**Hand-over note: remote-controlled tracked slope mower**

I visited a grounds-care dealer group that sells to councils, contractors and hire fleets under its own name. Their customers mow road banks, dams and solar parks where nobody should walk behind a machine. They want a tracked mower, driven by radio from safe ground, and would take 400 a year.

What they need:
- Work on wet grass slopes up to 45 degrees, in any heading, and turn on the spot.
- At least 3.5 km/h.
- A cut at least 450 mm wide, with the height set from the transmitter between 25 and 130 mm.
- A six-hour working day. Refuelling is fine, a charging stop is not.
- Control from 100 m. If the signal is lost, the mower must stop and stay put on the slope.
- Cutter tips below 95 m/s, and stones kept in.
- It must pass under solar panels whose lower edge is 650 mm above the ground, and travel on a 1,200 x 1,000 mm pallet without overhang.
- No more than 160 kg, for light trailers and ramps.
- It will be driven into posts at full drive, and people will lean on top with about 400 N. Neither may bend it.
- Rain, mud, dust and clippings all season.

The dealers do the repairs. They want wearing parts that the trade stocks and that come off with hand tools. Hire customers are rough, so a hit stump should cost a cheap part and not a major one.

Price: our works cost has to stay under 3,000 euros, or they will import.

For whoever picks this up: we are a medium-sized farm-machinery works. We cut, form, machine, weld and coat in house. Foundries, forges, plastics and rubber moulders, spring makers, electronics assemblers and the usual catalogue houses supply the rest.

The designer's answer:

**What a 45 degree bank asks**

1. **Load cases.** I size at the 160 kg limit, 1,570 N. On 45 degrees, 1,110 N pulls downhill, 555 N per track. To stand nose uphill, the centre of mass must lie further ahead of the rear wheels than it lies above the ground. This governs the layout.

**Where the power comes from**

2. **A petrol engine cuts and charges; electric motors drive.** Batteries alone would need about 3 kW x 6 h = 18 kWh, some 120 kg even at 0.15 kWh/kg, which the mass limit rules out. Hydraulic drive needs a pump, valves and pressure hoses that flex with every lift, and the cost aim rules it out. A 224 cc, 4.8 kW engine drives the blade, and by belt a 1,500 W generator. Two 12 V 12 Ah lead-acid blocks are only a buffer, so the cheap chemistry will do.

3. **The blade sits on the crankshaft, and the engine rides on the deck.** With the engine on the frame, a belt would have to follow a spindle through 131 mm of height. Direct drive removes that, but the lift must now carry about 55 kg (estimate). At 3,000 rpm the tips, on a 251 mm radius, run at 79 m/s.

**Raising the deck and keeping it level**

4. **Four cranks form a parallelogram.** Their deck arms are 222 mm long and turn from -25 to +14 degrees, for cuts of 19 to 150 mm. The worst load is 55 x 9.81 x 0.222 = 120 N m. Two 1,500 N actuators on a lever of at least 62 mm give 186 N m. Their self-locking screws hold the height without power. A cross tube joins the front cranks, and tie rods turn the rear ones.

**Climbing, holding and turning**

5. **One gearmotor per track.** The ten-tooth sprocket moves the 60 mm pitch track 0.6 m a turn, so its working radius is 95.5 mm.
   - Torque needed: 555 N x 0.0955 = 53 N m. Rated: 55 N m; peak: 110.
   - Motor: 700 W at 2,000 rpm is 3.3 N m; through 18:1 that is 60, less gear losses.
   - Speed: 111 rpm x 0.6 m = 4.0 km/h.
   - Brake: 8 N m x 18 = 144 N m, applied by a spring when power fails.
   - Output bearing: a peak pull of 1,150 N outboard of it makes about 2.2 kN, and the gear's tooth load up to 1.9 kN more; a 6006 is rated near 13 kN.
   - Guard: a finger could reach the open sprocket, so a 3 mm aluminium plate on three bosses of the beam covers it inside the track. It keeps 8 mm from the track at the sprocket and 24 at the front idler, since the long run between them sags. In 2 mm steel the pair would weigh 3.1 kg, not 1.6.

6. **Weight low and forward, rear idlers far back.** The batteries stand on the deck beside the engine. In the rear housing, their 8 kg would move the centre of mass about 21 mm back and 10 mm up, and the mower would tip nose uphill near 51 degrees at a cut of 98 mm. On the deck it holds to 54 (315 mm ahead, 229 mm high, estimated). The tracks have 32 links. With 30, the rear idlers would stand 76 mm further forward, and at the highest cut the mower would tip just over 44 degrees.

**A frame that hangs between the tracks**

7. **Two 5 mm S355 side plates joined by tubes.** Each carries a gearmotor, two crank pivots and a track beam. The beam is 4 mm S355. With the whole weight on one track, its flange sees 1,570 N x 91 mm / 1,304 mm³ = 110 MPa. A knee at the rear props the flange and ties it to the rear tube. The rear idler sits 107 mm behind the root of its fork; with the whole weight on it, the two flanks see 1,570 N x 107 mm / 7,500 mm³ = 22 MPa.

8. **The bumper bears on the front tube.** Both tracks at rated torque push 2 x 55 / 0.0955 = 1,150 N. On a corner, 82 mm beyond the tube's end, that makes 94 N m and about 90 MPa in the 30 x 20 x 2 tube; peak torque doubles this, still below the 235 MPa yield. The blow at 1.1 m/s, about 100 J, isn't in this. At the lowest cut the deck stands 20 mm ahead of the bumper, its screw heads 27, and meets a post first. A 400 N lean on one top-cover arm, 197 mm ahead of the housing, makes about 80 MPa.

**Stones, stumps and clippings**

9. **A hard blade with a weak link.** The blade is 4 mm wear steel of 450 HB. Its wings are bent at 20 mm radius, because a tight bend would crack plate this hard; the outer strain is 4 / 44 = 9%. Two 4 mm pins drive it and shear on a stump. A 4 mm wall surrounds it for 324 degrees, open only for the belt, and toothed rubber skirts close front and rear.

**Dry electrics and a clear signal**

10. **A rear housing for board, drivers and relays.** The receiver sits outside its steel wall under the top cover, with its aerials in the cover's notch. Loss of signal, the stop button or a tilt past 48 degrees drops the contactor, sets the brakes and earths the ignition.

11. **Cables.** Motor leads are 10 mm² and plug into the motors. The four leads to the deck hang in loops, since the deck moves 131 mm up and 70 mm lengthwise. The starter's lead has a further loop.

**Bought in:** engine, generator, belt, gearmotors, actuators, tracks, 6202 bearings, batteries, radio, drivers, lamps and panel devices. All are replaced as units.

**How the pieces are made at 400 a year**
- Frame, deck, cranks and housing: laser-cut sheet, bent or welded as needed, and sawn tube. No press tools, which serves the price.
- Idlers and rollers: sand-cast grey iron, turned. Sprockets: ductile iron for shock on the teeth, which are used as cast. The castings have 2 degrees of draft and 3 mm fillets.
- Axles and blade hub: turned C45. Pivot bushes: turned bronze.
- Skirts: rubber, die-cut with their holes.
- Sprocket guards: laser-cut aluminium sheet.
- Sheet edges are ground round, to about 0.5 mm, before coating. Left square, many of them could cut a hand.
- Frame, deck, lift, housing and sprocket guards are powder-coated; turned steel and small fittings are zinc-plated.

**Assembly**
1. Round the sheet edges, then weld and coat the frame, deck, lift and housing.
2. Fit the wheels from below, then axles and tensioners.
3. Pass each motor through its side plate from outside; bolt it, then key on the sprocket.
4. Add bumper, hoods and lamps, then the cranks.
5. Build up the deck, raise it from below and bolt it to the cranks. Pin tie rods and actuators.
6. Lever on the tracks, tension them and bolt on the sprocket guards.
7. Bolt on the housing, fit the units and looms, then lid and top cover.

**Service:** the blade comes off with one bolt. Behind it are the belt cover's four screws; the generator slides to tension the belt. With its guard off, slackened tensioners release a track.

**Check against the brief**

The model does not yet include the changes called for below; above all, it still has our own blade and hub, and it lacks the blade clutch with its brake.
- Slope, across and nose downhill: met at rest, to about 54 degrees.
- Slope, nose uphill: met at rest, to 54 degrees at a cut of 98 mm and 51 at the highest. With 30-link tracks the centre of mass would lie 243 mm ahead and 249 mm high there. The idlers' 76 mm, less about 10 mm by which they, the beams and the longer tracks draw it back, give (243 + 76 - 10) / 249 = 1.24 (estimated). The controller also has to lower the deck to 70 mm as the nose rises, for which it still lacks a height sensor, and softens the ramps; a sudden stop in reverse could still tip it, and is to be tested once a safe reverse speed is worked out.
- Climbing torque: to be tested. It takes 48 N m at 144 kg and 53 at 160, plus rolling, against 55 rated; beyond that the motors run in their peak range, too hot for a long climb. A 20:1 gearbox, giving 61 N m at 3.6 km/h, must be settled with its maker. The track wraps 68 degrees of the sprocket, about two teeth, so look for jumping at peak torque.
- Grip on wet grass, turning on the slope and engine oiling at 45 degrees: to be tested. If the rubber gives less than the grip of 1.0 this takes, it needs spikes; unless its maker approves 45 degrees, the engine must change.
- Speed: met, 4.0 km/h against 3.5.
- Cut: met, 501 mm wide against 450, 19 to 150 mm high against 25 to 130.
- Six-hour day: to be tested. Both motors at full load draw 70 A against 55 A of charge; the day's mean draw must be worked out. At 3,000 rpm the engine gives 13 N m, or 4.1 kW, and full charging takes more than 1.5 of it, which leaves less for tall grass on a climb. The 1.2 L tank needs frequent filling.
- Radio at 100 m: to be tested. Stop and hold: provided, to be tested.
- Tip speed: met, 79 m/s against 95. Thrown stones: to be tested.
- Height: met, about 570 mm of 650 to the recoil grip with the deck highest. Pallet: met, about 903 x 934 mm on 1,200 x 1,000 with the deck lowest, where it stands furthest forward.
- Mass: to be tested. The aim is 144 kg, but the pieces could add up to about 157 (estimate), so weigh the first machine. The leads (about 2 kg, estimated) and a full tank (0.9 kg) are not in that sum and bring it to about 160, so the clutch's mass must be saved on other pieces.
- Post and leaning loads: to be tested. Bumper tube and cover arms hold steady loads by the sums above; the blow and the housing's thin wall behind the arms have no sum and need one before release. The bumper must also move forward past the deck.
- Weather: to be tested. The lid is sealed only by foam at its sides; its lower edge needs a seal too.
- Repair with hand tools and trade parts: met for belt and tracks. Wheel bearings are stocked but pressed in, so the dealers need a screw puller. Missed for the blade, which comes off with one bolt but is our own spare: a stocked blade of 450 to 501 mm must replace it before release, on a hub to suit, and both have to be chosen together with the clutch. Missed too for sprockets, idlers, rollers, bushes and skirts, which are our own. This stays open: the dealers must be asked whether a first stock of them, delivered ahead of the machines, will do. Stump: shear pins provided, to be tested. Their stubs stay in blind holes, so the new hub needs through holes.
- Volume of 400: met, no process needs more.
- Works cost: not costed, and the clutch adds to it; reckon it against the 3,000 euros before release. Sheet work without press tools, lead-acid blocks and catalogue drives serve it.

**Hazard to remove before release:** the blade turns whenever the engine runs, so a safe standstill of the blade is missed. A clutch with a brake, worked by radio, must part it from the crankshaft. Its torque, its current, its mass and its room under the pulley have to be worked out.

**Still open at the sprocket guards:** a finger can still reach the teeth through the 16 mm between side plate and track. ISO 13857 asks for 120 mm behind such a gap; the teeth lie about 70 behind it, so it needs its own guard. Whether mud packs behind the guards is to be tested.

**Still to be changed:** the bumper's sleeves have only 0.2 mm of end room, which tolerances can use up, so cut them to fit; the lift's end play can close in a few machines, so lengthen its bushes.

design.py (build123d, millimetres) builds the pieces and their assembly, and ends with product, the parts list, where each made piece names the folder of its shop programs. Its other words: bodies: what moves as one, the first standing still; joins: how the copies of a body hold; joints: a tree, each at 0 in the pose drawn; loops: pins that close a linkage; couples: gears, screws, belts and cables; cables: drawn only; order: each copy with the way it comes from, and how far; show: about six seconds of the product at work; yearly: how many are made in a year; spec: the ratings, loads, sizes and flows of such a product; drives: what moves each axis. Part 1 of 4:

FILE: design.py
import math

from build123d import *


# Remote-controlled tracked slope mower. It drives toward -x; its left side is -y.
SIDES = (-1, 1)  # left, right
CLEAR = {3: 3.4, 4: 4.5, 6: 6.6, 8: 9, 10: 11, 12: 13}  # clearance holes
PITCH = {3: 0.5, 4: 0.7, 6: 1, 8: 1.25, 10: 1.5, 12: 1.75}
PIN_D, PIN_HOLE, PIN_END, PIN_WASHER = 8, 8.2, 3.5, (16, 8.4, 1.6)  # the linkage's clevis pins, ISO 2341 B, in drilled holes
LUG_PIN_L, LEVER_PIN_L, FORK_PIN_L = 32, 60, 24
PLAY, LUG_PLAY = 0.3, 0.5  # end play at each side of a crank, and between welded lugs
CLINCH = {4: (5.4, 7.9, 2), 6: (8.7, 11, 4)}  # clinch nuts: hole, body, height
RIVET_NUT_HOLE, RIVET_NUT_HEAD, RIVET_NUT_FOLD, RIVET_NUT_THREAD = 9, 10, 1.7, 6.5  # M6, countersunk
STANDOFF_D, CLINCH_L = 4.2, 10  # clinch standoffs M3 and clinch studs M4, flush behind their sheet
HEAVY_WASHER = (28, 9, 3)  # DIN 440, M8
WELD_NUT = (19, 10)  # DIN 929, M12: across flats, height

# Tracks: rubber crawler 150 x 60 x 32
TRACK_Y, TRACK_W, TRACK_LINKS = 392, 150, 32  # 10 clear of the frame, with 1.4 of play each way
TRACK_X = 38  # middle of the track beams; the rear idlers stand far back, so that the mower holds a slope nose uphill
TRACK_BAND, TRACK_CORD, TREAD_H = 10, 6, 14  # the cords lie TRACK_CORD from the running face
TREAD_WAVE = ((6, 13), (6, 28), (-6, 38), (-6, 50), (5, 60), (5, 75))  # middle line of a lug: along, across
TREAD_FOOT, TREAD_TOP = 32, 18
TRACK_STRIP, TRACK_SEAM = (34, 16), (1.5, 17)  # the strip between the rows of lugs, and the mould's seam on it: width, height over the running face
POCKET_MOUTH, POCKET_FLOOR, POCKET_W, POCKET_DEPTH = 30, 20, 18, 13  # a tooth's pocket between two steel cores
HORN_Y, HORN_H, HORN_FOOT, HORN_TOP = 21.5, 23, (26, 13), (14, 7)

# Wheels, each on two bearings 6202
IDLER_X, IDLER_D, ROLLER_D = 330, 144, 116  # the idlers' distance from the beam's middle, where the roller stands
IDLER_Z = TREAD_H + TRACK_BAND + IDLER_D / 2
ROLLER_Z = TREAD_H + TRACK_BAND + ROLLER_D / 2
RIM_W, RIM_T, WEB_T = 28, 9, 8  # the rim spans the track's pockets
WHEEL_HUB_D, WHEEL_HUB_W = 50, 50
CAST_DRAFT, CAST_FILLET = 2, 3
BEARING_BORE, BEARING_RING, BEARING_D, BEARING_W, BEARING_GAP = 15, 21.4, 35, 11, 8
BEARING_END, BEARING_SEAT = BEARING_GAP / 2 + BEARING_W, BEARING_D - 0.02  # the seat is N7
CIRCLIP_D, CIRCLIP_T, CIRCLIP_SLOT = 37, 1.5, 1.6  # groove to DIN 472
AXLE_D, AXLE_EDGE, AXLE_TAP, AXLE_DRILL = 14.98, 1, 22, 27
SPACER_D, SPACER_BORE, SPACER_EDGE = 20, 15.2, 0.3
COLLAR_D, COLLAR_EDGE, INNER_NOSE, OUTER_NOSE = 34, 1, 2, 3  # each spacer's collar centres it in the hub until the axle is in
FORK_PLAY = 0.3  # at each end of a wheel's stack; the axle's bolts take it up

# Sprockets and their gearmotors
SPROCKET_X, SPROCKET_Z, SPROCKET_D, SPROCKET_TEETH = 186, 265, 179, 10
SPROCKET_W, SPROCKET_RIM, SPOKES, SPOKE_W, SPOKE_T = 24, 15, 4, 20, 12
TOOTH_H, TOOTH_TIP, TOOTH_W, TOOTH_FLANK = 12, 13, 15, 20
SPROCKET_HUB_D, SPROCKET_HUB_W = 50, 50
END_WASHER_D, END_WASHER_T = 38, 6  # it spans the hub's bore and keyway
OUTPUT_D, KEY_W, KEY_H, KEY_L, KEY_SEAT, KEYWAY_TO = 25, 8, 7, 45, 4, 15.8  # shaft and key to DIN 6885
MOTOR_OFFSET, MOTOR_LEAN = 73, 8  # the motor's axis from the sprocket's, leaning forward
MOTOR_X = SPROCKET_X - MOTOR_OFFSET * math.sin(math.radians(MOTOR_LEAN))
MOTOR_Z = SPROCKET_Z + MOTOR_OFFSET * math.cos(math.radians(MOTOR_LEAN))
MOTOR_D, MOTOR_L, MOTOR_CAP, MOTOR_SHAFT = 110, 124, 14, 12
MOTOR_HOLE, MOTOR_SOCKET, MOTOR_SOCKET_Z = 112, (10, 32, 18), -108  # the leads plug into a sunk socket, so the bare motor passes the side plate
GEAR_FLANGE_R, GEAR_FLANGE_T, GEAR_CASE_R, GEAR_CASE_L, GEAR_WALL = 57, 6, 77, 46, 4
GEAR_NOSE_R, GEAR_NOSE_L, GEAR_JOURNAL, OUTPUT_BEARING = 33, 65, 30, (55, 13)  # bearing 6006
GEAR_STAGES = ((12, 54), (18, 72))  # pitch diameters, pinion and wheel: 18 to 1
GEAR_LAYERS = ((7, 17), (18, 41))  # where each stage lies along the case
GEAR_BOLTS = ((0, 68), (0, -68), (-54, 41), (-54, -41))
FIRST_CENTRES, SECOND_CENTRES = (sum(stage) / 2 for stage in GEAR_STAGES)
COUNTER_X = (SECOND_CENTRES**2 - FIRST_CENTRES**2 + MOTOR_OFFSET**2) / (2 * MOTOR_OFFSET)
COUNTER_Y = math.sqrt(SECOND_CENTRES**2 - COUNTER_X**2)

# Frame
SIDE_Y, SIDE_T, SIDE_R = 301, 5, 6  # outer face, thickness, bend radius
SIDE_FRONT, SIDE_FOOT, SIDE_LEG, SIDE_ARCH = -360, 122, -188, 45
RAIL_TOP, RAIL_BOTTOM, RAIL_W, RAIL_END = 309, 258, 36, 90
SIDE_TAIL = ((295, SIDE_FOOT, 15), (345, 225, 15), (345, 258, 10), (310, RAIL_TOP))
MOTOR_RING_R = 77
LASHING_HOLE = (-303, 278, 12)
RIB_X, RIB_TOP, RIB_W, RIB_FOOT = -154, 297, 6, 22
BEAM_T, BEAM_R, BEAM_W, BEAM_HALF, BEAM_TOP, BEAM_BOTTOM = 4, 5, 70, 334, 137, 58
BEAM_WINDOW_W, BEAM_WINDOW_L, BEAM_FORK_X = 34, 132, 223
AXLE_L, WHEEL_SPACER_L = BEAM_W - 2, BEAM_W / 2 - BEAM_T - BEARING_END - FORK_PLAY
AXLE_SLOT_X, AXLE_SLOT_L, AXLE_SLOT_W = 312, 76, 15.5
LUG_X, LUG_T, LUG_W, LUG_H = 226, 8, 36, 34  # the rear lugs stand ahead of the knee, which comes up from below
STUD_OUT, STUD_L, STUD_THREAD_L = 19, 108, 92
TENSIONER_W, TENSIONER_BACK, TENSIONER_NOSE, TENSIONER_H = 32, 28, 17, 33
SHIELD_T, SHIELD_GAP, SHIELD_SAG, SHIELD_FOOT = 3, 8, 16, 118  # the sprocket's guard, inside the track and above the tensioners
SHIELD_BOSS_D, SHIELD_OUT, SHIELD_TAB = 16, 10, (24, 28)  # its bosses keep it off the sprocket's bolt
SHIELD_SCREWS = [(x, 112) for x in (-140, 80, 205)]
MEMBER_X, MEMBER_W, MEMBER_H, TUBE_WALL = -349, 30, 40, 3  # front cross member
MEMBER_TOP, MEMBER_L = RAIL_BOTTOM + MEMBER_H, 2 * (SIDE_Y - SIDE_T)
REAR_H, REAR_TOP, VENT_D = 60, 304, 6  # the rear cross member keeps the side plates from splaying
KNEE_T, KNEE_GAP, KNEE_SLOT, KNEE_SNIPE = 8, 0.5, SIDE_T + 1, 5  # a knee hooks round each side plate's foot, its corners cut back for the beam's seams
KNEE_ROOT, KNEE_SEAT, KNEE_TOE = SIDE_FOOT - KNEE_GAP, BEAM_TOP - BEAM_T, MEMBER_L / 2 - TRACK_Y + BEAM_W / 2
KNEE_ARM_FOOT, KNEE_HEEL = 115, 104  # its arm props the beam's flange out to the cheek, and the tensioner's stud passes under it
KNEE = ((0, KNEE_ROOT), (-KNEE_SLOT, KNEE_ROOT), (-KNEE_SLOT, KNEE_SEAT - KNEE_SNIPE), (-KNEE_SLOT - KNEE_SNIPE, KNEE_SEAT),
        (KNEE_TOE + KNEE_SNIPE, KNEE_SEAT), (KNEE_TOE, KNEE_SEAT - KNEE_SNIPE), (KNEE_TOE, KNEE_ARM_FOOT), (-28, KNEE_ARM_FOOT, 6), (-16, KNEE_HEEL, 10),
        (10, KNEE_HEEL, 8), (20, 140, 40), (20, 232, 12), (66, 247, 6), (66, 300, 6), (0, 300))  # it takes the track's load into the rear member: inward from the plate, height
BRACKET_W, BRACKET_T, BRACKET_TOP, BRACKET_Y = 44, 8, 412, 270  # they carry the housing

# Deck lift: a parallelogram of four cranks
PIVOT_X, PIVOT_Z = (-277, 9), 287
CRANK_Y, CRANK_T, CRANK_HUB_R = 251, 6, 20
CRANK_PIN, CRANK_PIN_R = (18, 73), 12  # actuator and tie rod, from the pivot
CRANK_TUBE, CRANK_TUBE_R = (-21, 114), 16
CRANK_ARM, CRANK_ARM_R, CRANK_KNEE = (205, -85), 16, (130, -66, 17)  # the knee passes under the track motor
CHEEK_HEEL = (-4, 50, 10)
LIFT_RANGE = (-25, 14)
CROSS_TUBE_D, CROSS_TUBE_WALL, CROSS_TUBE_L = 22, 2, 606
BUSH_D, BUSH_BORE, BUSH_FLANGE_D, BUSH_FLANGE_T, BUSH_PLAY, BUSH_EDGE = 18, 12.2, 28, 3, 0.15, 0.4
BUSH_L = CRANK_T + 2 * PLAY
BOSS_D, BOSS_WALL = 25, 6
BOSS_Y = CRANK_Y + CRANK_T / 2 + PLAY  # the face that a bush is drawn against
BOSS_L = SIDE_Y - SIDE_T - BOSS_Y
FORK_W, FORK_SLOT, FORK_THROAT, FORK_L, FORK_NOSE, FORK_NECK, TIE_ENGAGED = 16, 8, 32, 48, 10, 14, 14  # fork to DIN 71752
TIE_ROD_L, TIE_THREAD_L = PIVOT_X[1] - PIVOT_X[0] - 2 * (FORK_L - TIE_ENGAGED), 35
ACTUATOR_PIN, ACTUATOR_Y, ACTUATOR_SHUT, ACTUATOR_STROKE = (-86, 333), 279, 144, 50
ACTUATOR_EYE_W, ACTUATOR_ROD_D, ACTUATOR_TUBE_D, ACTUATOR_MOTOR_D, ACTUATOR_OFFSET = 14, 20, 33, 38, 38
ACTUATOR_GEAR, ACTUATOR_TUBE_END, ACTUATOR_MOTOR_END = (14, 42), 120, 106
ACTUATOR_WIPER_L, ACTUATOR_SEAM = 6, 24
ACTUATOR_LUG = ((-11, 0), (38, 0), (38, 30, 8), (24, 41, 8), (-11, 35, 9))  # from below the pin
CHEEK_Y = ACTUATOR_Y + ACTUATOR_ROD_D / 2 + LUG_PLAY + CRANK_T / 2
PIN_SLEEVE_L = 9  # the sleeve keeps the actuator's rod off the fork

# Deck and blade
DECK_FRONT, DECK_REAR, DECK_HALF, DECK_TOP, DECK_T = -349, 333, 272, 174, 3
DECK_LIP, DECK_BOTTOM, DECK_SLANT = 139, 90, 45
BAFFLE_R, BAFFLE_T, BAFFLE_H, BAFFLE_ARC = 264, 4, DECK_TOP - DECK_T - DECK_BOTTOM, 324  # open only where the belt passes
BRACE_FOOT, BRACE_TOE, BRACE_ANGLES = 28, 5, (-33, -11, 11, 33)  # braces ahead of the baffle ride over stumps and keep it out of the blade
HANGER_T, HANGER_FOOT = 8, 64
SKIRT_T, SKIRT_HALF, SKIRT_TOP, SKIRT_TIP, SKIRT_TEETH, SKIRT_TOOTH_H = 3, 262, 166, 65, 19, 30
SKIRT_SCREW_Z, SKIRT_SCREW_Y, SKIRT_STRIP_W = 153, (-200, -100, 0, 100, 200), 22
ENGINE_X, ENGINE_PCD, ENGINE_FOOT_R, ENGINE_PLATE_T, ENGINE_HOLE = -45, 203, 120, 4, 100  # three-bolt mower engine foot
ENGINE_Z = DECK_TOP + ENGINE_PLATE_T
BLADE_Z, BLADE_L, BLADE_W, BLADE_T, BLADE_R = 98, 498, 56, 4, 20  # the hard plate takes a wide bend, along its rolling direction
WING_X, WING_Y, WING_W, WING_ANGLE, WING_BLEND = (152, 242), 40, 27, 25, 6  # the wing stands behind the bar's full width
EDGE_L, EDGE_ANGLE, EDGE_LAND = 130, 30, 0.5
CRANKSHAFT_D, HUB_BORE, CRANKSHAFT_KEY, CRANKSHAFT_KEY_L = 22.22, 22.25, 4.76, 30  # 7/8 inch shaft in a slide fit, 3/16 inch key
BLADE_BOLT_D, BLADE_BOLT_PITCH, BLADE_BOLT_L = 9.53, 1.058, 38  # 3/8-24 UNF
BLADE_HOLE, BLADE_WASHER = 9.8, (36, 10, 3, 0.6)  # cupped spring washer: outside, bore, thickness, and what is left of its 1.5 cup
HUB_D, HUB_L, HUB_PCD, HUB_KEYWAY_TO, PULLEY_W = 62, 56, 46, 13.4, 16
SHEAR_PIN_D, SHEAR_PIN_L, SHEAR_PIN_HOLE = 4, 12, 4.2  # two soft pins drive the blade, and shear before the crankshaft bends
SHEAR_PIN_IN = SHEAR_PIN_L - BLADE_T
PULLEY_D, GENERATOR_PULLEY_D, BELT_CENTRES = 80, 63, 218.5  # pitch diameters, for a belt XPZ 662
BELT_W, BELT_H, BELT_OVER, BELT_FLANK, GROOVE_DEPTH = 9.7, 8, 2, 17, 11  # groove SPZ to ISO 4183
BELT_Z = BLADE_Z + BLADE_T + HUB_L - PULLEY_W / 2
GENERATOR_X, GENERATOR_D, GENERATOR_H, GENERATOR_EAR_Y = ENGINE_X + BELT_CENTRES, 110, 150, 70
GENERATOR_HOLE, BELT_SLACKEN, BELT_TAKE_UP = 72, 10, 20
THIN_T = 1.5  # belt cover and generator guard
BELT_COVER_X, BELT_COVER_HALF, BELT_COVER_FOOT, BELT_COVER_FLOOR = (-50, 292), 48, 26, BELT_Z - PULLEY_W / 2 - 4  # from the blade's axis; it keeps the clippings off the belt
BELT_COVER_NOTCH, BELT_COVER_SCREWS = (190, 258, 58), [(x, side * 62) for x in (130, 280) for side in SIDES]
GUARD_X, GUARD_HALF, GUARD_TOP, GUARD_FOOT = (112, 255), 134, 385, 26  # the generator's slotted guard
GUARD_SLOT, GUARD_SLOT_PITCH, GUARD_SLOTS, GUARD_SLOT_Z = (50, 6), 14, 9, (255, 325)
GUARD_SCREWS = [(x, side * (GUARD_HALF + 16)) for x in (GUARD_X[0] + 20, GUARD_X[1] - 20) for side in SIDES]

# Batteries, fuses and regulator stand on the deck, low and ahead of the rear idlers, so that the mower holds a slope nose uphill
BATTERY, BATTERY_FRONT, BATTERY_Y, BATTERY_POST = (151, 98, 95), -52, 173, (60, 35)  # 12 V 12 Ah block
BATTERY_X, BATTERY_BACK = BATTERY_FRONT + BATTERY[0] / 2, BATTERY_FRONT + BATTERY[0]
PAD_L, PAD_T, PAD_FITTED = 60, 6, 4  # foam pads on top, ahead and beside take up each block's tolerance
STRAP_W, STRAP_T, STRAP_FOOT, STRAP_SCREW = 25, 2, 26, 16
STRAP_FRONT, STRAP_Z = BATTERY_FRONT - PAD_FITTED, DECK_TOP + BATTERY[2] + PAD_FITTED
STRAP_SCREW_X = (STRAP_FRONT - STRAP_SCREW, BATTERY_BACK + STRAP_SCREW)
STOP_SIZE = (80, 28)  # welded stops at both sides of each block
FUSE_AT, FUSE_PITCH = ((86, 109), (86, 86)), 62  # main fuse, charging fuse
REGULATOR_AT, REGULATOR_SIZE, REGULATOR_PITCH, REGULATOR_FIN = (174, -108), (110, 44, 100), 130, 20  # its fins face the guard's slots

# Engine, from the crankshaft's axis on the foot
SHROUD_PLAN = ((0, 0.5, 0.2), (0.33, 0.88, 1.2), (0.88, 1, 0.25), (1, 0.36, 0.4))  # corners, as shares of the length and the half width: along, across, radius
SHROUD_LEVELS = ((158, -160, 122, 118), (180, -180, 127, 124), (184, -182, 124, 120), (210, -200, 128, 123), (215, -204, 131, 127), (223, -198, 128, 123))  # height, front, rear, half width
DOME_LEVELS = ((219, -186, 120, 113), (243, -156, 100, 96), (261, -116, 72, 64), (270, -76, 40, 32))
SHROUD_WALL, MESH_CELL, MESH_PITCH, MESH_SPINE, MESH_MARGIN = 4, 9, 12, 32, 15
FILLER = (130, -89, 281)  # middle and top of the fuel cap
STARTER_AT, STARTER_D = (25, 92, 62), 56
PULL_AT, PULL_LEAN, PULL_L, PULL_GRIP = (112, 26, 222), 22, 116, (14, 62, 14)  # the recoil starter's grip on its rope guide

# Bumper and lamps
BUMPER_W, BUMPER_H, BUMPER_WALL, BUMPER_R, BUMPER_HALF, BUMPER_END, BUMPER_BOLT_Y = 20, 30, 2, 60, 438, -251, 227
SLEEVE_D, SLEEVE_HOLE, SLEEVE_L = 12, 12.5, BUMPER_W - BUMPER_WALL + MEMBER_W - TUBE_WALL - 0.2  # keeps the bolt from crushing both tubes
BUMPER_X, BUMPER_Z = MEMBER_X - (MEMBER_W + BUMPER_W) / 2, MEMBER_TOP - BUMPER_H / 2
HOOD_T, HOOD_DEPTH, HOOD_H, HOOD_SCREW_X, HOOD_SCREW_Y = 2, 38, 103, -354, 54
HOOD_FOOT, HOOD_SHOULDER, HOOD_OUT, HOOD_TIP = 90, 135, 272, (299, 71)
HOOD_X = BUMPER_X - BUMPER_W / 2 + HOOD_T  # back of the slotted faces
HOOD_SLOTS, HOOD_SLOT_W, HOOD_SLOT_PITCH, HOOD_MARGIN = 9, 4.5, 8.5, 10
LAMP_Y, LAMP_Z, LAMP_SIZE, LAMP_SCREW_X, LAMP_BOSS = 196, 45, (22, 86, 38), -345, 11
LAMP_ACCESS = 12  # each lamp's screw and its driver go up through the cross member's floor
HOOD_SOLE = (46, 112)  # each lamp's screw holds its hood down by this plate
MEMBER_NUTS = [(HOOD_SCREW_X - MEMBER_X, side * HOOD_SCREW_Y) for side in SIDES]

# Rear housing
SHEET_T = 1.5
BOX_FRONT, BOX_REAR, BOX_TOP, BOX_HALF = 310, 486, 535, 295
BOX_SHOULDER, BOX_BROW, BOX_CHIN, BOX_KEEL, BOX_KNEE = 385, 432, 298, (372, 225), 312
BOX_INSIDE, WALL_X = BOX_HALF - SHEET_T, BOX_FRONT + SHEET_T
BOX_LIP, BOX_BOLTS = 338, [(side * BRACKET_Y, z) for side in SIDES for z in (352, 398)]
DRAIN_R, DRAIN_W = 8, 4  # a notch at each end of the keel
LID_SCREW_Y, LID_SCREW_Z, LID_GAP = (-259, 0, 259), 323, 0.8
LEDGE_W, SEAL_W, SEAL_T, SEAL_FITTED = 12, 8, 5, 3.7  # at each side the lid presses a foam strip on a ledge
GROMMET_Y, GROMMET_Z, GROMMET_HOLE, GROMMET_SPREAD = 266, 483, 40, 1.25
FAN_AT, FAN_S, FAN_T, FAN_PITCH, FAN_FLANGE = (405, 389), 80, 25, 71.5, 4
VENT_SLOTS, VENT_INNER, VENT_OUTER = 16, (12, 1), (38, 3)  # radius to a slot's end, and its own
FILTER_AT, FILTER_S, FILTER_T, FILTER_PITCH, FILTER_HOLE = (402, 389), 94, 7, 82.5, 74
MAT_S, MAT_T, LOUVRES, LOUVRE_W, LOUVRE_PITCH = 76, 4, 14, 3.6, 5.2
SOCKET_AT, SOCKET_PITCH, SOCKET_D = (351, 474), 40, 24
PANEL_Y = {"display": -215, "rocker": -115, "lamp": -16, "buttons": (71, 155, 240)}
DISPLAY_BEZEL, DISPLAY_HOLE, ROCKER_BEZEL, ROCKER_HOLE, BUTTON_D = (61, 33), (58.5, 28.5), (26, 48), (21.2, 37), 22
PLATE_AT, PLATE_SIZE, PLATE_T, PLATE_RIVETS = (-231, 393), (116, 66), 1, (104, 54)
COVER_FRONT, COVER_HALF, COVER_DROP, COVER_FLANGE_END, COVER_CORNER = 77, 297, 26, 264, 44
COVER_NOTCH = (210, 162, 25)  # back, half width, radius
ARM_Y, ARM_S, ARM_WALL, ARM_FRONT, ARM_SCREW_X, BAR_SCREW_Y = 268, 25, 1.5, 90, (113, 261), 130
BAR_X, BAR_Z, BAR_L = BOX_FRONT - ARM_S / 2, BOX_TOP - SHEET_T - ARM_S / 2, 2 * ARM_Y - ARM_S

# Inside the housing the units hang on its front wall, at (y, z)
TAB_Y, TAB_L, TAB_W, TAB_T, TAB_HEAD = 240, 58, 10, 2, (6, 18)  # each loom is tied to the outer face of a tab
WALL_RIB = (30, 345, 530)  # the tab's rib stiffens the wall behind the top cover's arm: depth, foot, top
LOOM_R, TIE_X, TIE_W, TIE_T, TIE_HEAD = {-1: 8, 1: 12.5}, 358, 4.8, 1.3, (5.6, 8, 7.9)
LAMP_LEAD_D, LAMP_LEAD_Y, LAMP_LEAD_DROP = 4, 288, 16  # tied under the pivot bosses
LOOM_LEADS = {-1: {"actuator": 5, "A": 7, "brake": 4, "B": 7, "lamp": LAMP_LEAD_D},
              1: {"earth": 8, "actuator": 5, "A": 7, "receiver": 4, "ignition": 4, "B": 7, "brake": 4, "starter": 8, "lamp": LAMP_LEAD_D}}
LOOM_CORE = {-1: {}, 1: {"supply": 8}}  # it lies in the middle, the others round it
BOARD_AT, BOARD_SIZE, BOARD_R, BOARD_T, BOARD_PITCH = (0, 478), (76, 150), 2, 1.6, (68, 142)
DRIVER_AT, DRIVER_SIZE, DRIVER_PITCH = (152, 482), (96, 66, 34), 108
RELAY_AT, RELAY_PITCH = ((75, 385), (145, 385)), 56  # main contactor, starter solenoid
BRANCH_AT, BRANCH_PITCH = (-20, 385), 62  # fuses of the board's lead and the charging socket's
BUS_AT, BUS_PITCH, BUS_STUD_PITCH = (-130, 370), 124, 22  # the negative bus bar
RECEIVER_AT, RECEIVER_SIZE = (184, 468), (46, 26, 14)  # outside the wall, under the top cover
FOOT_T, TERMINAL_PITCH, TERMINAL_IN, FIN_H = 2, 16, 7, 10  # feet, terminals and fins of the bought units
BOARD_PLUGS = {  # along the board's long edges; no two have the same housing
    "supply": (-31, -59), "right loom": (-30.5, -41), "left loom": (-30.5, -23), "relays": (-30.5, -4), "fan": (-30.5, 24),
    "right driver": (30, -56), "receiver": (30, -38), "panel": (31, 14), "left driver": (30, 56)}

# The radio transmitter that lies on the engine
TRANSMITTER_AT, TRANSMITTER_TURN, TRANSMITTER_H = (-36, 8), -10, 42
TRANSMITTER_DISPLAY, TRANSMITTER_STICKS = (-46, 0, TRANSMITTER_H - 1), [(22, side * 47, TRANSMITTER_H - 5) for side in SIDES]

UP = (Align.CENTER, Align.CENTER, Align.MIN)
DOWN = (Align.CENTER, Align.CENTER, Align.MAX)
PANEL_SLOPE = Vector(BOX_SHOULDER - BOX_REAR, 0, BOX_TOP - BOX_BROW).normalized()
PANEL = Plane(((BOX_SHOULDER + BOX_REAR) / 2, 0, (BOX_TOP + BOX_BROW) / 2), (0, 1, 0), (PANEL_SLOPE.Z, 0, -PANEL_SLOPE.X))


# ---------------------------------------------------------------- outlines

def outline(corners):
    """A face through corners (x, y), or (x, y, radius) where one is rounded."""
    points = [Vector(c[0], c[1]) for c in corners]
    if sum(a.cross(b).Z for a, b in zip(points, points[1:] + points[:1])) < 0:
        return outline(corners[::-1])
    ends, edges = [], []
    for k, (corner, p) in enumerate(zip(corners, points)):
        back, on = (points[k - 1] - p).normalized(), (points[(k + 1) % len(points)] - p).normalized()
        radius, half = corner[2] if len(corner) > 2 else 0, math.acos(max(-1, back.dot(on))) / 2
        ends.append((p + back * (radius / math.tan(half)), p + on * (radius / math.tan(half))))
        if radius:
            edges.append(Edge.make_three_point_arc(ends[-1][0], p + (back + on).normalized() * (radius / math.sin(half) - radius), ends[-1][1]))
    edges += [Edge.make_line(a[1], b[0]) for a, b in zip(ends, ends[1:] + ends[:1]) if (a[1] - b[0]).length > 1e-6]
    face = Face(Wire(edges))
    return face if face.normal_at().Z > 0 else -face


def folded(corners, t, r):
    """The section of a sheet t thick that lies on the left of the line through corners, with bends of inside radius r."""
    points = [Vector(*c) for c in corners]
    lefts = [Vector(a.Y - b.Y, b.X - a.X).normalized() for a, b in zip(points, points[1:])]
    near, far = [], []
    for p, m, n in zip(points, lefts[:1] + lefts, lefts + lefts[-1:]):
        q, turn = p + (m + n) * (t / (1 + m.dot(n))), m.cross(n).Z
        radii = (0, 0) if abs(turn) < 1e-6 else (r + t, r) if turn > 0 else (r, r + t)
        near.append((p.X, p.Y, radii[0]))
        far.append((q.X, q.Y, radii[1]))
    return outline(near + far[::-1])


def wrap(circles):
    """The arcs and straights of a band round circles (x, y, radius), which are listed anticlockwise."""
    normals = [math.atan2(b[1] - a[1], b[0] - a[0]) - math.acos((a[2] - b[2]) / math.dist(a[:2], b[:2])) for a, b in zip(circles, circles[1:] + circles[:1])]
    on = lambda c, angle: Vector(c[0] + c[2] * math.cos(angle), c[1] + c[2] * math.sin(angle))
    edges = []
    for k, c in enumerate(circles):
        start, end = normals[k - 1], normals[k]
        edges.append(Edge.make_three_point_arc(on(c, start), on(c, start + (end - start) % math.tau / 2), on(c, end)))
        edges.append(Edge.make_line(on(c, end), on(circles[(k + 1) % len(circles)], end)))
    return edges


def hull(*circles):
    return Face(Wire(wrap(list(circles))))


def turned(*corners):
    """A solid of revolution about z, from corners (radius, z)."""
    with BuildPart() as solid:
        with BuildSketch(Plane.XZ):
            add(outline(corners))
        revolve(axis=Axis.Z)
    return solid.part


def ring(d, bore, length, edge=0.0):
    with BuildPart() as part:
        Cylinder(d / 2, length, align=UP)
        Cylinder(bore / 2, length, align=UP, mode=Mode.SUBTRACT)
        if edge:
            chamfer(part.edges().filter_by(GeomType.CIRCLE), edge)
    return part.part


def box_section(w, h, wall):
    with BuildSketch() as section:
        RectangleRounded(w, h, wall + 1)
        RectangleRounded(w - 2 * wall, h - 2 * wall, 1, mode=Mode.SUBTRACT)
    return section.sketch


def place(origin, z=(0, 0, 1), x=None):
    return Plane(origin, x or ((0, 1, 0) if abs(z[0]) > 0.9 else (1, 0, 0)), z).location


def square(middle, pitch):
    """The four corners of a pattern of holes."""
    along, across = pitch if isinstance(pitch, tuple) else (pitch, pitch)
    return [(middle[0] + a * along / 2, middle[1] + b * across / 2) for a in SIDES for b in SIDES]


def gearmotor_place(side):
    """Origin on the side plate's outer face at the sprocket's axis, z outward, x toward the motor."""
    return place((SPROCKET_X, side * SIDE_Y, SPROCKET_Z), (0, side, 0), (MOTOR_X - SPROCKET_X, 0, MOTOR_Z - SPROCKET_Z))


# ---------------------------------------------------------------- frame

def make_side_plate_right():
    bend = RAIL_TOP - SIDE_T - SIDE_R
    relief = [(RAIL_END + 8, RAIL_TOP, 2), (RAIL_END + 8, bend - 7, 3.5), (RAIL_END, bend - 7, 3.5), (RAIL_END, bend)]
    with BuildPart() as plate:
        with BuildSketch(Plane.XZ):
            add(outline([(SIDE_FRONT, bend), (SIDE_FRONT, RAIL_BOTTOM, 3), (SIDE_LEG, RAIL_BOTTOM, SIDE_ARCH), (SIDE_LEG, SIDE_FOOT, 5), *SIDE_TAIL, *relief]))
            with Locations((MOTOR_X, MOTOR_Z)):
                Circle(MOTOR_RING_R)
                Circle(MOTOR_HOLE / 2, mode=Mode.SUBTRACT)
            with Locations(*[(p.X, p.Z) for p in ((gearmotor_place(1) * Pos(*bolt)).position for bolt in GEAR_BOLTS)]):
                Circle(CLEAR[8] / 2, mode=Mode.SUBTRACT)
            with Locations(*[(x, PIVOT_Z) for x in PIVOT_X]):
                Circle(CLEAR[12] / 2, mode=Mode.SUBTRACT)
            with Locations(LASHING_HOLE[:2]):
                Circle(LASHING_HOLE[2] / 2, mode=Mode.SUBTRACT)
        extrude(amount=SIDE_T)
        with BuildSketch(Plane.YZ.offset(SIDE_FRONT)):  # the rail, bent inward
            add(folded([(0, bend - 1), (0, RAIL_TOP), (-RAIL_W, RAIL_TOP)], SIDE_T, SIDE_R))
        extrude(amount=RAIL_END - SIDE_FRONT)
    return plate.part


def make_side_plate_left():
    with BuildPart() as plate:
        add(make_side_plate_right())
        mirror(about=Plane.XZ, mode=Mode.REPLACE)
    return plate.part


def beam_flank(top):
    """A flank of the track beam up to the height top: round ends, slots for the idlers' axles, a hole for the roller's."""
    high = BEAM_TOP - BEAM_T - BEAM_R - BEAM_BOTTOM
    with BuildSketch() as flank:
        with Locations((0, BEAM_BOTTOM + high / 2)):
            SlotCenterToCenter(2 * BEAM_HALF, high)
        with Locations((0, top - high / 4)):
            Rectangle(2 * BEAM_HALF, high / 2)
        with Locations(*[(end * AXLE_SLOT_X, IDLER_Z) for end in SIDES]):
            SlotOverall(AXLE_SLOT_L, AXLE_SLOT_W, mode=Mode.SUBTRACT)
        with Locations((0, ROLLER_Z)):
            Circle(AXLE_SLOT_W / 2, mode=Mode.SUBTRACT)
    return flank.sketch


def make_track_beam():
    bend = BEAM_TOP - BEAM_T - BEAM_R
    with BuildPart() as beam:
        with BuildSketch(Plane.YZ):
            add(folded([(BEAM_W / 2, bend - 1), (BEAM_W / 2, BEAM_TOP), (SIDE_Y - TRACK_Y, BEAM_TOP)], BEAM_T, BEAM_R))
        extrude(amount=BEAM_HALF, both=True)
        fillet(beam.edges().filter_by(Axis.Z).group_by(Axis.Y)[0], 20)
        extrude(Plane.XZ.offset(-BEAM_W / 2) * beam_flank(bend), amount=BEAM_T)
        with BuildSketch(Plane.XY.offset(BEAM_TOP)):  # windows for roller and idlers
            SlotOverall(BEAM_WINDOW_L, BEAM_WINDOW_W)
            with Locations(*[(end * (BEAM_FORK_X + BEAM_WINDOW_L), 0) for end in SIDES]):
                SlotOverall(2 * BEAM_WINDOW_L, BEAM_WINDOW_W)
        extrude(amount=-BEAM_T, mode=Mode.SUBTRACT)
    return beam.part


def make_beam_cheek():
    with BuildPart() as cheek:
        extrude(beam_flank(BEAM_TOP - BEAM_T), amount=BEAM_T / 2, both=True)
    return cheek.part


def make_tension_lug():
    with BuildPart() as lug:
        with BuildSketch():
            add(outline([(0, -LUG_W / 2), (LUG_H, -LUG_W / 2, 8), (LUG_H, LUG_W / 2, 8), (0, LUG_W / 2)]))
            with Locations((STUD_OUT, 0)):
                Circle(CLEAR[10] / 2, mode=Mode.SUBTRACT)
        extrude(amount=LUG_T / 2, both=True)
    return lug.part


def make_side_rib():
    high = RIB_TOP - BEAM_TOP
    with BuildPart() as rib:
        with BuildSketch():
            add(outline([(0, 0), (RIB_FOOT, 0), (RIB_W, 50, 30), (RIB_W, high, 4), (0, high)]))
        extrude(amount=SIDE_T / 2, both=True)
    return rib.part


def make_front_member():
    with BuildPart() as member:
        extrude(Plane.XZ * box_section(MEMBER_W, MEMBER_H, TUBE_WALL), amount=MEMBER_L / 2, both=True)
        with Locations(*[(x, y, MEMBER_H / 2) for x, y in MEMBER_NUTS]):
            CounterSinkHole(RIVET_NUT_HOLE / 2, RIVET_NUT_HEAD / 2, 2 * TUBE_WALL, 90)
        with Locations(*[place((LAMP_SCREW_X - MEMBER_X, side * LAMP_Y, -MEMBER_H / 2), (0, 0, -1)) for side in SIDES]):
            CounterBoreHole(CLEAR[6] / 2, LAMP_ACCESS / 2, 2 * TUBE_WALL, MEMBER_H)
        with Locations(*[place((-MEMBER_W / 2, side * BUMPER_BOLT_Y, (MEMBER_H - BUMPER_H) / 2), (-1, 0, 0)) for side in SIDES]):
            CounterBoreHole(CLEAR[8] / 2, SLEEVE_HOLE / 2, 2 * TUBE_WALL, MEMBER_W)
    return member.part


def make_rear_member():
    with BuildPart() as member:
        extrude(Plane.XZ * box_section(MEMBER_W, REAR_H, TUBE_WALL), amount=MEMBER_L / 2, both=True)
        with Locations(place((0, 0, -REAR_H / 2), (0, 0, -1))):  # vent for welding, and drain
            Hole(VENT_D / 2, 2 * TUBE_WALL)
    return member.part


def make_frame_knee():
    with BuildPart() as knee:
        with BuildSketch():
            add(outline(KNEE))
        extrude(amount=KNEE_T / 2, both=True)
    return knee.part


def make_housing_bracket():
    with BuildPart() as bracket:
        with BuildSketch():
            add(outline([(-BRACKET_W / 2, REAR_TOP), (BRACKET_W / 2, REAR_TOP), (BRACKET_W / 2, BRACKET_TOP, 8), (-BRACKET_W / 2, BRACKET_TOP, 8)]))
            with Locations(*[(0, z) for _, z in BOX_BOLTS[:2]]):
                Circle(8 / 2, mode=Mode.SUBTRACT)  # M8
        extrude(amount=BRACKET_T / 2, both=True)
    return bracket.part


def make_actuator_lug():
    with BuildPart() as lug:
        with BuildSketch():
            add(outline(ACTUATOR_LUG))
            with Locations((0, ACTUATOR_PIN[1] - RAIL_TOP)):
                Circle(PIN_HOLE / 2, mode=Mode.SUBTRACT)
        extrude(amount=SIDE_T / 2, both=True)
    return lug.part


def make_pivot_boss():
    return ring(BOSS_D, BOSS_D - 2 * BOSS_WALL, BOSS_L)


# ---------------------------------------------------------------- running gear

def wheel_section(d, stock=0.0):
    """Hub, web and rim of a cast wheel; stock is what the lathe takes off the tread and the hub's ends."""
    lean = math.tan(math.radians(CAST_DRAFT))
    hub, rim, end = WHEEL_HUB_D / 2, d / 2 - RIM_T, WHEEL_HUB_W / 2 + stock
    half = [(0, end), (hub - (end - WEB_T / 2) * lean, end), (hub, WEB_T / 2, CAST_FILLET), (rim, WEB_T / 2, CAST_FILLET), (rim + (RIM_W - WEB_T) / 2 * lean, RIM_W / 2)]
    tread = [(d / 2 + stock, RIM_W / 2), (d / 2 + stock + RIM_W / 2 * lean, 0), (d / 2 + stock, -RIM_W / 2)] if stock else [(d / 2 - 1, RIM_W / 2), (d / 2, RIM_W / 2 - 1), (d / 2, 1 - RIM_W / 2), (d / 2 - 1, -RIM_W / 2)]
    return half + tread + [(c[0], -c[1], *c[2:]) for c in half[::-1]]


def wheel(d):
    top, seat = WHEEL_HUB_W / 2, BEARING_SEAT / 2
    with BuildPart() as part:
        add(turned(*wheel_section(d)))
        add(turned((0, top), (seat + 0.5, top), (seat, top - 1), (seat, 1 - top), (seat + 0.5, -top), (0, -top)), mode=Mode.SUBTRACT)
        with Locations(*[(0, 0, end * (BEARING_END + CIRCLIP_SLOT / 2)) for end in SIDES]):
            Cylinder(CIRCLIP_D / 2, CIRCLIP_SLOT, mode=Mode.SUBTRACT)
    return part.part


def make_idler():
    return wheel(IDLER_D)


def make_roller():
    return wheel(ROLLER_D)


def make_axle():
    with BuildPart() as axle:
        Cylinder(AXLE_D / 2, AXLE_L)
        chamfer(axle.edges().filter_by(GeomType.CIRCLE), AXLE_EDGE)
        with Locations(*[place((0, 0, end * AXLE_L / 2), (0, 0, end)) for end in SIDES]):
            Hole(8 / 2, AXLE_TAP)  # M8
            Hole(6.8 / 2, AXLE_DRILL)
    return axle.part


def spacer_nose(long):
    """The corners of a spacer's end that bears on an inner ring, from its bore to its collar."""
    bore, nose, edge = SPACER_BORE / 2, SPACER_D / 2, SPACER_EDGE
    return [(bore, edge), (bore + edge, 0), (nose - edge, 0), (nose, edge), (nose, long), (COLLAR_D / 2, long)]


def make_bearing_spacer():
    nose = spacer_nose(INNER_NOSE)
    return turned(*nose, *[(r, BEARING_GAP - z) for r, z in nose[::-1]])


def make_wheel_spacer():
    """Its collar bears on the beam, with a lead-in for the fork."""
    bore, collar, long = SPACER_BORE / 2, COLLAR_D / 2, WHEEL_SPACER_L
    return turned(*spacer_nose(OUTER_NOSE), (collar, long - COLLAR_EDGE), (collar - COLLAR_EDGE, long), (bore + SPACER_EDGE, long), (bore, long - SPACER_EDGE))


def make_tensioner():
    with BuildPart() as angle:
        with BuildSketch(Plane.XZ):
            add(folded([(-TENSIONER_BACK, TENSIONER_H), (-TENSIONER_BACK, 0), (TENSIONER_NOSE, 0)], BEAM_T, BEAM_T))
        extrude(amount=TENSIONER_W / 2, both=True)
        fillet(angle.edges().filter_by(Axis.Z).group_by(Axis.X)[-1] + angle.edges().filter_by(Axis.X).group_by(Axis.Z)[-1], 8)
        with Locations((0, 0, BEAM_T)):
            Hole(CLEAR[8] / 2, BEAM_T)
    return angle.part


def make_tension_stud():
    with BuildPart() as stud:
        Cylinder(10 / 2, STUD_L, align=UP)  # M10
    return stud.part


def sprocket_casting(stock=0.0):
    """The sprocket as cast, parted at z = 0; stock lies on the hub's ends."""
    lean, rim, hub = math.tan(math.radians(CAST_DRAFT)), SPROCKET_D / 2, SPROCKET_HUB_D / 2
    end, inner = SPROCKET_HUB_W / 2 + stock, rim - SPROCKET_RIM
    root = TOOTH_TIP / 2 + (TOOTH_H + 3) * math.tan(math.radians(TOOTH_FLANK))
    with BuildSketch() as window:
        Circle(inner - CAST_FILLET - 1)
        Circle(hub + CAST_FILLET + 4, mode=Mode.SUBTRACT)
        with Locations((SPOKE_W / 2, SPOKE_W / 2)):
            Rectangle(rim, rim, align=Align.MIN, mode=Mode.INTERSECT)
        fillet(window.vertices(), 7)
    with BuildPart() as half:
        add(turned((0, 0), (rim, 0), (rim - SPROCKET_W / 2 * lean, SPROCKET_W / 2), (inner + (SPROCKET_W - SPOKE_T) / 2 * lean, SPROCKET_W / 2), (inner, SPOKE_T / 2, CAST_FILLET),
                   (hub, SPOKE_T / 2, CAST_FILLET), (hub - (end - SPOKE_T / 2) * lean, end), (0, end)))
        tooth = extrude(outline([(rim - 3, -root), (rim + TOOTH_H, -TOOTH_TIP / 2, 3), (rim + TOOTH_H, TOOTH_TIP / 2, 3), (rim - 3, root)]), amount=TOOTH_W / 2, taper=CAST_DRAFT, mode=Mode.PRIVATE)
        with PolarLocations(0, SPROCKET_TEETH):
            add(tooth)
        opening = extrude(window.sketch, amount=SPROCKET_W / 2, taper=-CAST_DRAFT, mode=Mode.PRIVATE)
        with PolarLocations(0, SPOKES, 45):
            add(opening, mode=Mode.SUBTRACT)
        mirror(about=Plane.XY)
    return half.part


def make_sprocket():
    top, bore = SPROCKET_HUB_W / 2, OUTPUT_D / 2
    with BuildPart() as sprocket:
        add(sprocket_casting())
        add(turned((0, top), (bore + 0.5, top), (bore, top - 0.5), (bore, 0.5 - top), (bore + 0.5, -top), (0, -top)), mode=Mode.SUBTRACT)
        Box(KEYWAY_TO, KEY_W, 2 * top, align=(Align.MIN, Align.CENTER, Align.CENTER), mode=Mode.SUBTRACT)
    return sprocket.part


def make_sprocket_washer():
    return ring(END_WASHER_D, CLEAR[8], END_WASHER_T)


def make_guard_boss():
    return ring(SHIELD_BOSS_D, 6, SHIELD_OUT)  # M6


def make_sprocket_guard():
    """It fills the track's loop above the beam, with more room toward the front, where the long run sags."""
    front, rear, top = track_circles(-SHIELD_GAP)
    with BuildPart() as guard:
        with BuildSketch():
            add(hull((front[0], front[1], front[2] - SHIELD_SAG), rear, top))
            with Locations((TRACK_X, SHIELD_FOOT)):
                Rectangle(3 * IDLER_X, 2 * IDLER_D, align=(Align.CENTER, Align.MAX), mode=Mode.SUBTRACT)
            with Locations(*SHIELD_SCREWS):
                RectangleRounded(*SHIELD_TAB, 6)
                Circle(CLEAR[6] / 2, mode=Mode.SUBTRACT)
        extrude(amount=SHIELD_T / 2, both=True)
    return guard.part


def track_circles(out):
    """The three wheels that a track runs round, grown by out."""
    return [(TRACK_X - IDLER_X, IDLER_Z, IDLER_D / 2 + out), (TRACK_X + IDLER_X, IDLER_Z, IDLER_D / 2 + out), (SPROCKET_X, SPROCKET_Z, SPROCKET_D / 2 + out)]


def track_station(links):
    """A place on the track's running face, so many links on from the middle of the sprocket's arc: x along the track, z outward."""
    edges = wrap(track_circles(TRACK_CORD))
    length = sum(e.length for e in edges)
    run = (sum(e.length for e in edges[:4]) + edges[4].length / 2 + links * length / TRACK_LINKS) % length
    for edge in edges:
        if run <= edge.length:
            break
        run -= edge.length
    point, way = edge.position_at(run / edge.length), edge.tangent_at(run / edge.length)
    out = Vector(way.Y, -way.X)
    return Plane(point - out * TRACK_CORD, way, out).location


def make_track():
    with BuildPart() as lugs:
        for side in SIDES:
            for z, wide, trim in ((TRACK_BAND - 4, TREAD_FOOT, 0.5), (TRACK_BAND + TREAD_H, TREAD_TOP, 3)):
                across = [min(max(y, TREAD_WAVE[0][1] + trim), TREAD_WAVE[-1][1] - trim) for _, y in TREAD_WAVE]
                line = [(x, side * y) for (x, _), y in zip(TREAD_WAVE, across)]
                with BuildSketch(Plane.XY.offset(z)):
                    add(outline([(x + wide / 2, y) for x, y in line] + [(x - wide / 2, y) for x, y in line[::-1]]))
            loft(ruled=True)
            for z, size in ((3, HORN_FOOT), (-HORN_H, HORN_TOP)):
                with BuildSketch(Plane((0, side * HORN_Y, z))):
                    Rectangle(*size)
            loft(ruled=True)
    # The teeth bear on the steel cores, which fill the lands between the pockets; cores and rubber are one solid
    pocket = extrude(Plane.XZ * outline([(-POCKET_MOUTH / 2, -4), (POCKET_MOUTH / 2, -4), (POCKET_MOUTH / 2, 0), (POCKET_FLOOR / 2, POCKET_DEPTH), (-POCKET_FLOOR / 2, POCKET_DEPTH), (-POCKET_MOUTH / 2, 0)]), amount=POCKET_W / 2, both=True)
    with BuildPart() as track:
        for wide, high in ((TRACK_W, TRACK_BAND), TRACK_STRIP, TRACK_SEAM):
            with BuildSketch():
                add(hull(*track_circles(high)))
                add(hull(*track_circles(0)), mode=Mode.SUBTRACT)
            extrude(amount=wide / 2, both=True)
        with Locations(*[track_station(k) for k in range(TRACK_LINKS)]):
            add(pocket, mode=Mode.SUBTRACT)
        with Locations(*[track_station(k + 0.5) for k in range(TRACK_LINKS)]):
            add(lugs.part)
    return track.part


# The bought gearmotor: 24 V, 700 W at 2,000 rpm, two gear stages
OUTPUT_SEAT = TRACK_Y - SIDE_Y - SPROCKET_HUB_W / 2
OUTPUT_END = OUTPUT_SEAT + SPROCKET_HUB_W - 1
ARMATURE_D, ARMATURE_Z, BRAKE_D, BRAKE_Z = 72, (-72, -8), 84, (-130, -87.2)


def make_gear_case():
    inner = GEAR_CASE_L - GEAR_WALL
    with BuildPart() as case:
        with BuildSketch():
            Circle(GEAR_CASE_R)
            with Locations((MOTOR_OFFSET, 0)):
                Circle(GEAR_FLANGE_R)
        extrude(amount=GEAR_FLANGE_T)
        add(turned((0, 0), (GEAR_CASE_R, 0), (GEAR_CASE_R, GEAR_CASE_L, 6), (GEAR_NOSE_R, GEAR_CASE_L, 5), (GEAR_NOSE_R, GEAR_NOSE_L, 2), (0, GEAR_NOSE_L)))
        with Locations((MOTOR_OFFSET, 0)):
            Cylinder(MOTOR_SHAFT / 2 + GEAR_WALL, GEAR_LAYERS[0][1] + 3, align=UP)  # room for the motor's pinion
        with BuildSketch(Plane((MOTOR_OFFSET, 0, GEAR_FLANGE_T))):  # the motor's sunk screws
            with PolarLocations(GEAR_FLANGE_R - 10, 2, -45, 180):
                Circle(5.5)
                Circle(4.3, mode=Mode.SUBTRACT)
                RegularPolygon(2, 6, major_radius=False)
        extrude(amount=-3, mode=Mode.SUBTRACT)
        with BuildSketch(Plane.XY.offset(GEAR_FLANGE_T)):  # the greased gear room
            Circle(GEAR_CASE_R - GEAR_WALL)
            with Locations(*GEAR_BOLTS):
                Circle(12, mode=Mode.SUBTRACT)
        extrude(amount=inner - GEAR_FLANGE_T, mode=Mode.SUBTRACT)
        with Locations((0, 0, 1)):
            Cylinder(GEAR_JOURNAL / 2 + 0.03, GEAR_NOSE_L, align=UP, mode=Mode.SUBTRACT)
        with Locations((0, 0, inner)):  # seat of the output bearing and the lip seal
            Cylinder(OUTPUT_BEARING[0] / 2, OUTPUT_BEARING[1] + 8, align=UP, mode=Mode.SUBTRACT)
        with Locations((COUNTER_X, COUNTER_Y, 2)):
            Cylinder(MOTOR_SHAFT / 2 + 0.03, inner, align=UP, mode=Mode.SUBTRACT)
        with Locations((MOTOR_OFFSET, 0)):
            Cylinder(MOTOR_SHAFT / 2 + 0.03, GEAR_LAYERS[0][1] + 0.5, align=UP, mode=Mode.SUBTRACT)
        with Locations(*GEAR_BOLTS):
            Cylinder(8 / 2, 22, align=UP, mode=Mode.SUBTRACT)  # M8
    return case.part


def make_output_bearing():
    with BuildPart() as bearing:
        with Locations((0, 0, GEAR_CASE_L - GEAR_WALL)):
            add(ring(OUTPUT_BEARING[0], GEAR_JOURNAL + 0.06, OUTPUT_BEARING[1], 0.5))
    return bearing.part

def make_output_seal():
    seat, journal = OUTPUT_BEARING[0] / 2, GEAR_JOURNAL / 2
    with BuildPart() as seal:
        with Locations((0, 0, GEAR_CASE_L - GEAR_WALL + OUTPUT_BEARING[1] + 1)):
            add(turned((seat, 0), (seat, 7), (journal + 1, 7), (journal - 0.3, 2), (journal + 2, 1), (journal + 3, 5), (seat - 2, 5), (seat - 2, 0)))
    return seal.part


def make_motor_stator():
    with BuildPart() as stator:
        with Locations((MOTOR_OFFSET, 0, -MOTOR_L)):
            add(ring(MOTOR_D, MOTOR_D - 10, MOTOR_L))
        deep, wide, long = MOTOR_SOCKET
        with Locations((MOTOR_OFFSET + MOTOR_D / 2 - deep, 0, MOTOR_SOCKET_Z)):  # the socket of motor and brake, and its key
            Box(4, wide + 4, long + 4)
            Box(deep - 4, wide + 4, long + 4, align=(Align.MIN, Align.CENTER, Align.CENTER))
            Box(deep, wide, long, align=(Align.MIN, Align.CENTER, Align.CENTER), mode=Mode.SUBTRACT)
            with Locations((0, 0, long / 2)):
                Box(deep - 2, 4, 4, align=(Align.MIN, Align.CENTER, Align.CENTER))
        with BuildSketch(Plane((MOTOR_OFFSET, 0, ARMATURE_Z[0]))):  # four magnets
            Circle(MOTOR_D / 2 - 4)
            Circle(ARMATURE_D / 2 + 1, mode=Mode.SUBTRACT)
            with PolarLocations(0, 2, angular_range=180):
                Rectangle(MOTOR_D, 14, mode=Mode.SUBTRACT)
        extrude(amount=ARMATURE_Z[1] - ARMATURE_Z[0])
    return stator.part


def make_motor_cap():
    end = -MOTOR_L - MOTOR_CAP
    with BuildPart() as cap:
        with Locations((MOTOR_OFFSET, 0)):
            add(turned((0, end), (MOTOR_D / 2, end, 5), (MOTOR_D / 2, -MOTOR_L), (BRAKE_D / 2 + 0.5, -MOTOR_L), (BRAKE_D / 2 + 0.5, BRAKE_Z[0]),
                       (MOTOR_SHAFT / 2 + 0.03, BRAKE_Z[0]), (MOTOR_SHAFT / 2 + 0.03, end + 2), (0, end + 2)))
    return cap.part


def make_motor_brake():
    with BuildPart() as brake:
        with Locations((MOTOR_OFFSET, 0, BRAKE_Z[0])):
            add(ring(BRAKE_D, MOTOR_SHAFT + 0.06, BRAKE_Z[1] - BRAKE_Z[0], 1))
    return brake.part


def make_motor_armature():
    with BuildPart() as armature:
        with Locations((MOTOR_OFFSET, 0, 2.2 - MOTOR_L - MOTOR_CAP)):  # the pinion is cut on the shaft
            Cylinder(MOTOR_SHAFT / 2, MOTOR_L + MOTOR_CAP - 2.2 + GEAR_LAYERS[0][1], align=UP)
        with Locations((MOTOR_OFFSET, 0, ARMATURE_Z[0])):
            Cylinder(ARMATURE_D / 2, ARMATURE_Z[1] - ARMATURE_Z[0], align=UP)
            Cylinder(17, 14, align=DOWN)  # commutator
        with Locations((MOTOR_OFFSET, 0, -0.2)):
            Cylinder(10, 10, align=DOWN)
    return armature.part


def make_countershaft():
    with BuildPart() as shaft:
        with Locations((0, 0, 2.2)):
            Cylinder(MOTOR_SHAFT / 2, GEAR_CASE_L - GEAR_WALL - 0.4, align=UP)
        with Locations((0, 0, GEAR_LAYERS[0][0])):
            Cylinder(GEAR_STAGES[0][1] / 2 - 0.2, GEAR_LAYERS[0][1] - GEAR_LAYERS[0][0], align=UP)
            Cylinder(GEAR_STAGES[1][0] / 2, GEAR_LAYERS[1][1] - GEAR_LAYERS[0][0], align=UP)
    return shaft.part


def make_output_shaft():
    low, high = GEAR_LAYERS[1]
    journal, wheel_r = GEAR_JOURNAL / 2, GEAR_STAGES[1][1] / 2 - 0.2
    with BuildPart() as shaft:
        add(turned((0, 1.2), (journal, 1.2), (journal, low), (wheel_r, low), (wheel_r, high), (journal + 3, high), (journal + 3, high + 0.8), (journal, high + 0.8), (journal, OUTPUT_SEAT),
                   (OUTPUT_D / 2 - 0.01, OUTPUT_SEAT), (OUTPUT_D / 2 - 0.01, OUTPUT_END - 0.8), (OUTPUT_D / 2 - 0.8, OUTPUT_END), (0, OUTPUT_END)))
        with BuildSketch(Plane((OUTPUT_D / 2 - KEY_SEAT, 0, TRACK_Y - SIDE_Y), (0, 0, 1), (1, 0, 0))):
            SlotOverall(KEY_L, KEY_W)
        extrude(amount=KEY_H, mode=Mode.SUBTRACT)
        with Locations((0, 0, OUTPUT_END)):
            Hole(8 / 2, 22)  # M8
    return shaft.part


def key(width, high, length):
    with BuildPart() as part:
        with BuildSketch(Plane.YZ):
            SlotOverall(length, width, rotation=90)
        extrude(amount=high)
    return part.part


# ---------------------------------------------------------------- deck lift

def crank(head):
    """A bell crank about its pivot: the arm that carries the deck, and a lever with the circles of head."""
    hub = (0, 0, CRANK_HUB_R)
    with BuildPart() as part:
        with BuildSketch() as plate:
            add(hull(hub, CRANK_KNEE))
            add(hull(CRANK_KNEE, (*CRANK_ARM, CRANK_ARM_R)))
            add(hull(hub, *head))
            fillet(plate.vertices().sort_by_distance((CRANK_HUB_R * 1.3, CRANK_HUB_R / 2, 0))[0], 15)
            with Locations((0, 0), CRANK_ARM):
                Circle(BUSH_D / 2, mode=Mode.SUBTRACT)
            with Locations(CRANK_PIN):
                Circle(PIN_HOLE / 2, mode=Mode.SUBTRACT)
            if len(head) > 1:
                with Locations(CRANK_TUBE):
                    Circle(CROSS_TUBE_D / 2 + 0.15, mode=Mode.SUBTRACT)
        extrude(amount=CRANK_T / 2, both=True)
    return part.part


def make_front_crank():
    return crank([(*CRANK_PIN, CRANK_PIN_R + 1), (*CRANK_TUBE, CRANK_TUBE_R)])


def make_rear_crank():
    return crank([(*CRANK_PIN, CRANK_PIN_R)])


def make_crank_cheek():
    with BuildPart() as cheek:
        with BuildSketch():
            add(hull(CHEEK_HEEL, (*CRANK_PIN, CRANK_PIN_R + 1), (*CRANK_TUBE, CRANK_TUBE_R)))
            with Locations(CRANK_PIN):
                Circle(PIN_HOLE / 2, mode=Mode.SUBTRACT)
            with Locations(CRANK_TUBE):
                Circle(CROSS_TUBE_D / 2 + 0.15, mode=Mode.SUBTRACT)
        extrude(amount=CRANK_T / 2, both=True)
    return cheek.part


def make_cross_tube():
    return ring(CROSS_TUBE_D, CROSS_TUBE_D - 2 * CROSS_TUBE_WALL, CROSS_TUBE_L)


def make_tube_plug():
    bore = CROSS_TUBE_D / 2 - CROSS_TUBE_WALL
    return turned((0, 4), (CROSS_TUBE_D / 2, 4, 2), (CROSS_TUBE_D / 2, 0), (bore, 0), *[(bore + rib, -z - back) for z in (2, 5, 8) for rib, back in ((0, 0), (0.3, 0.5), (0, 2))], (bore - 1, -12), (bore - 2, -12), (bore - 2, 1), (0, 1))


def make_pivot_bush():
    barrel, bore, top = (BUSH_D - BUSH_PLAY) / 2, BUSH_BORE / 2, BUSH_L + BUSH_FLANGE_T
    return turned((bore, 0), (barrel - BUSH_EDGE, 0), (barrel, BUSH_EDGE), (barrel, BUSH_L), (BUSH_FLANGE_D / 2, BUSH_L), (BUSH_FLANGE_D / 2, top), (bore, top))


def make_pin_sleeve():
    return ring(SLEEVE_D, CLEAR[8], PIN_SLEEVE_L)


def make_tie_rod():
    with BuildPart() as rod:
        Cylinder(8 / 2, TIE_ROD_L, align=UP)  # M8 at both ends
    return rod.part


def make_fork_end():
    with BuildPart() as fork:
        with BuildSketch(Plane.XZ):
            add(outline([(-FORK_W / 2, -FORK_NOSE, 7), (FORK_W / 2, -FORK_NOSE, 7), (FORK_W / 2, FORK_THROAT + 4), (-FORK_W / 2, FORK_THROAT + 4)]))
            Circle(PIN_D / 2 + 0.05, mode=Mode.SUBTRACT)
        extrude(amount=FORK_W / 2, both=True)
        with Locations((0, 0, FORK_THROAT)):
            Cylinder(FORK_NECK / 2, FORK_L - FORK_THROAT, align=UP)
            Box(FORK_W, FORK_SLOT, 2 * FORK_THROAT, align=DOWN, mode=Mode.SUBTRACT)
            Cylinder(8 / 2, FORK_L, align=UP, mode=Mode.SUBTRACT)  # M8
    return fork.part
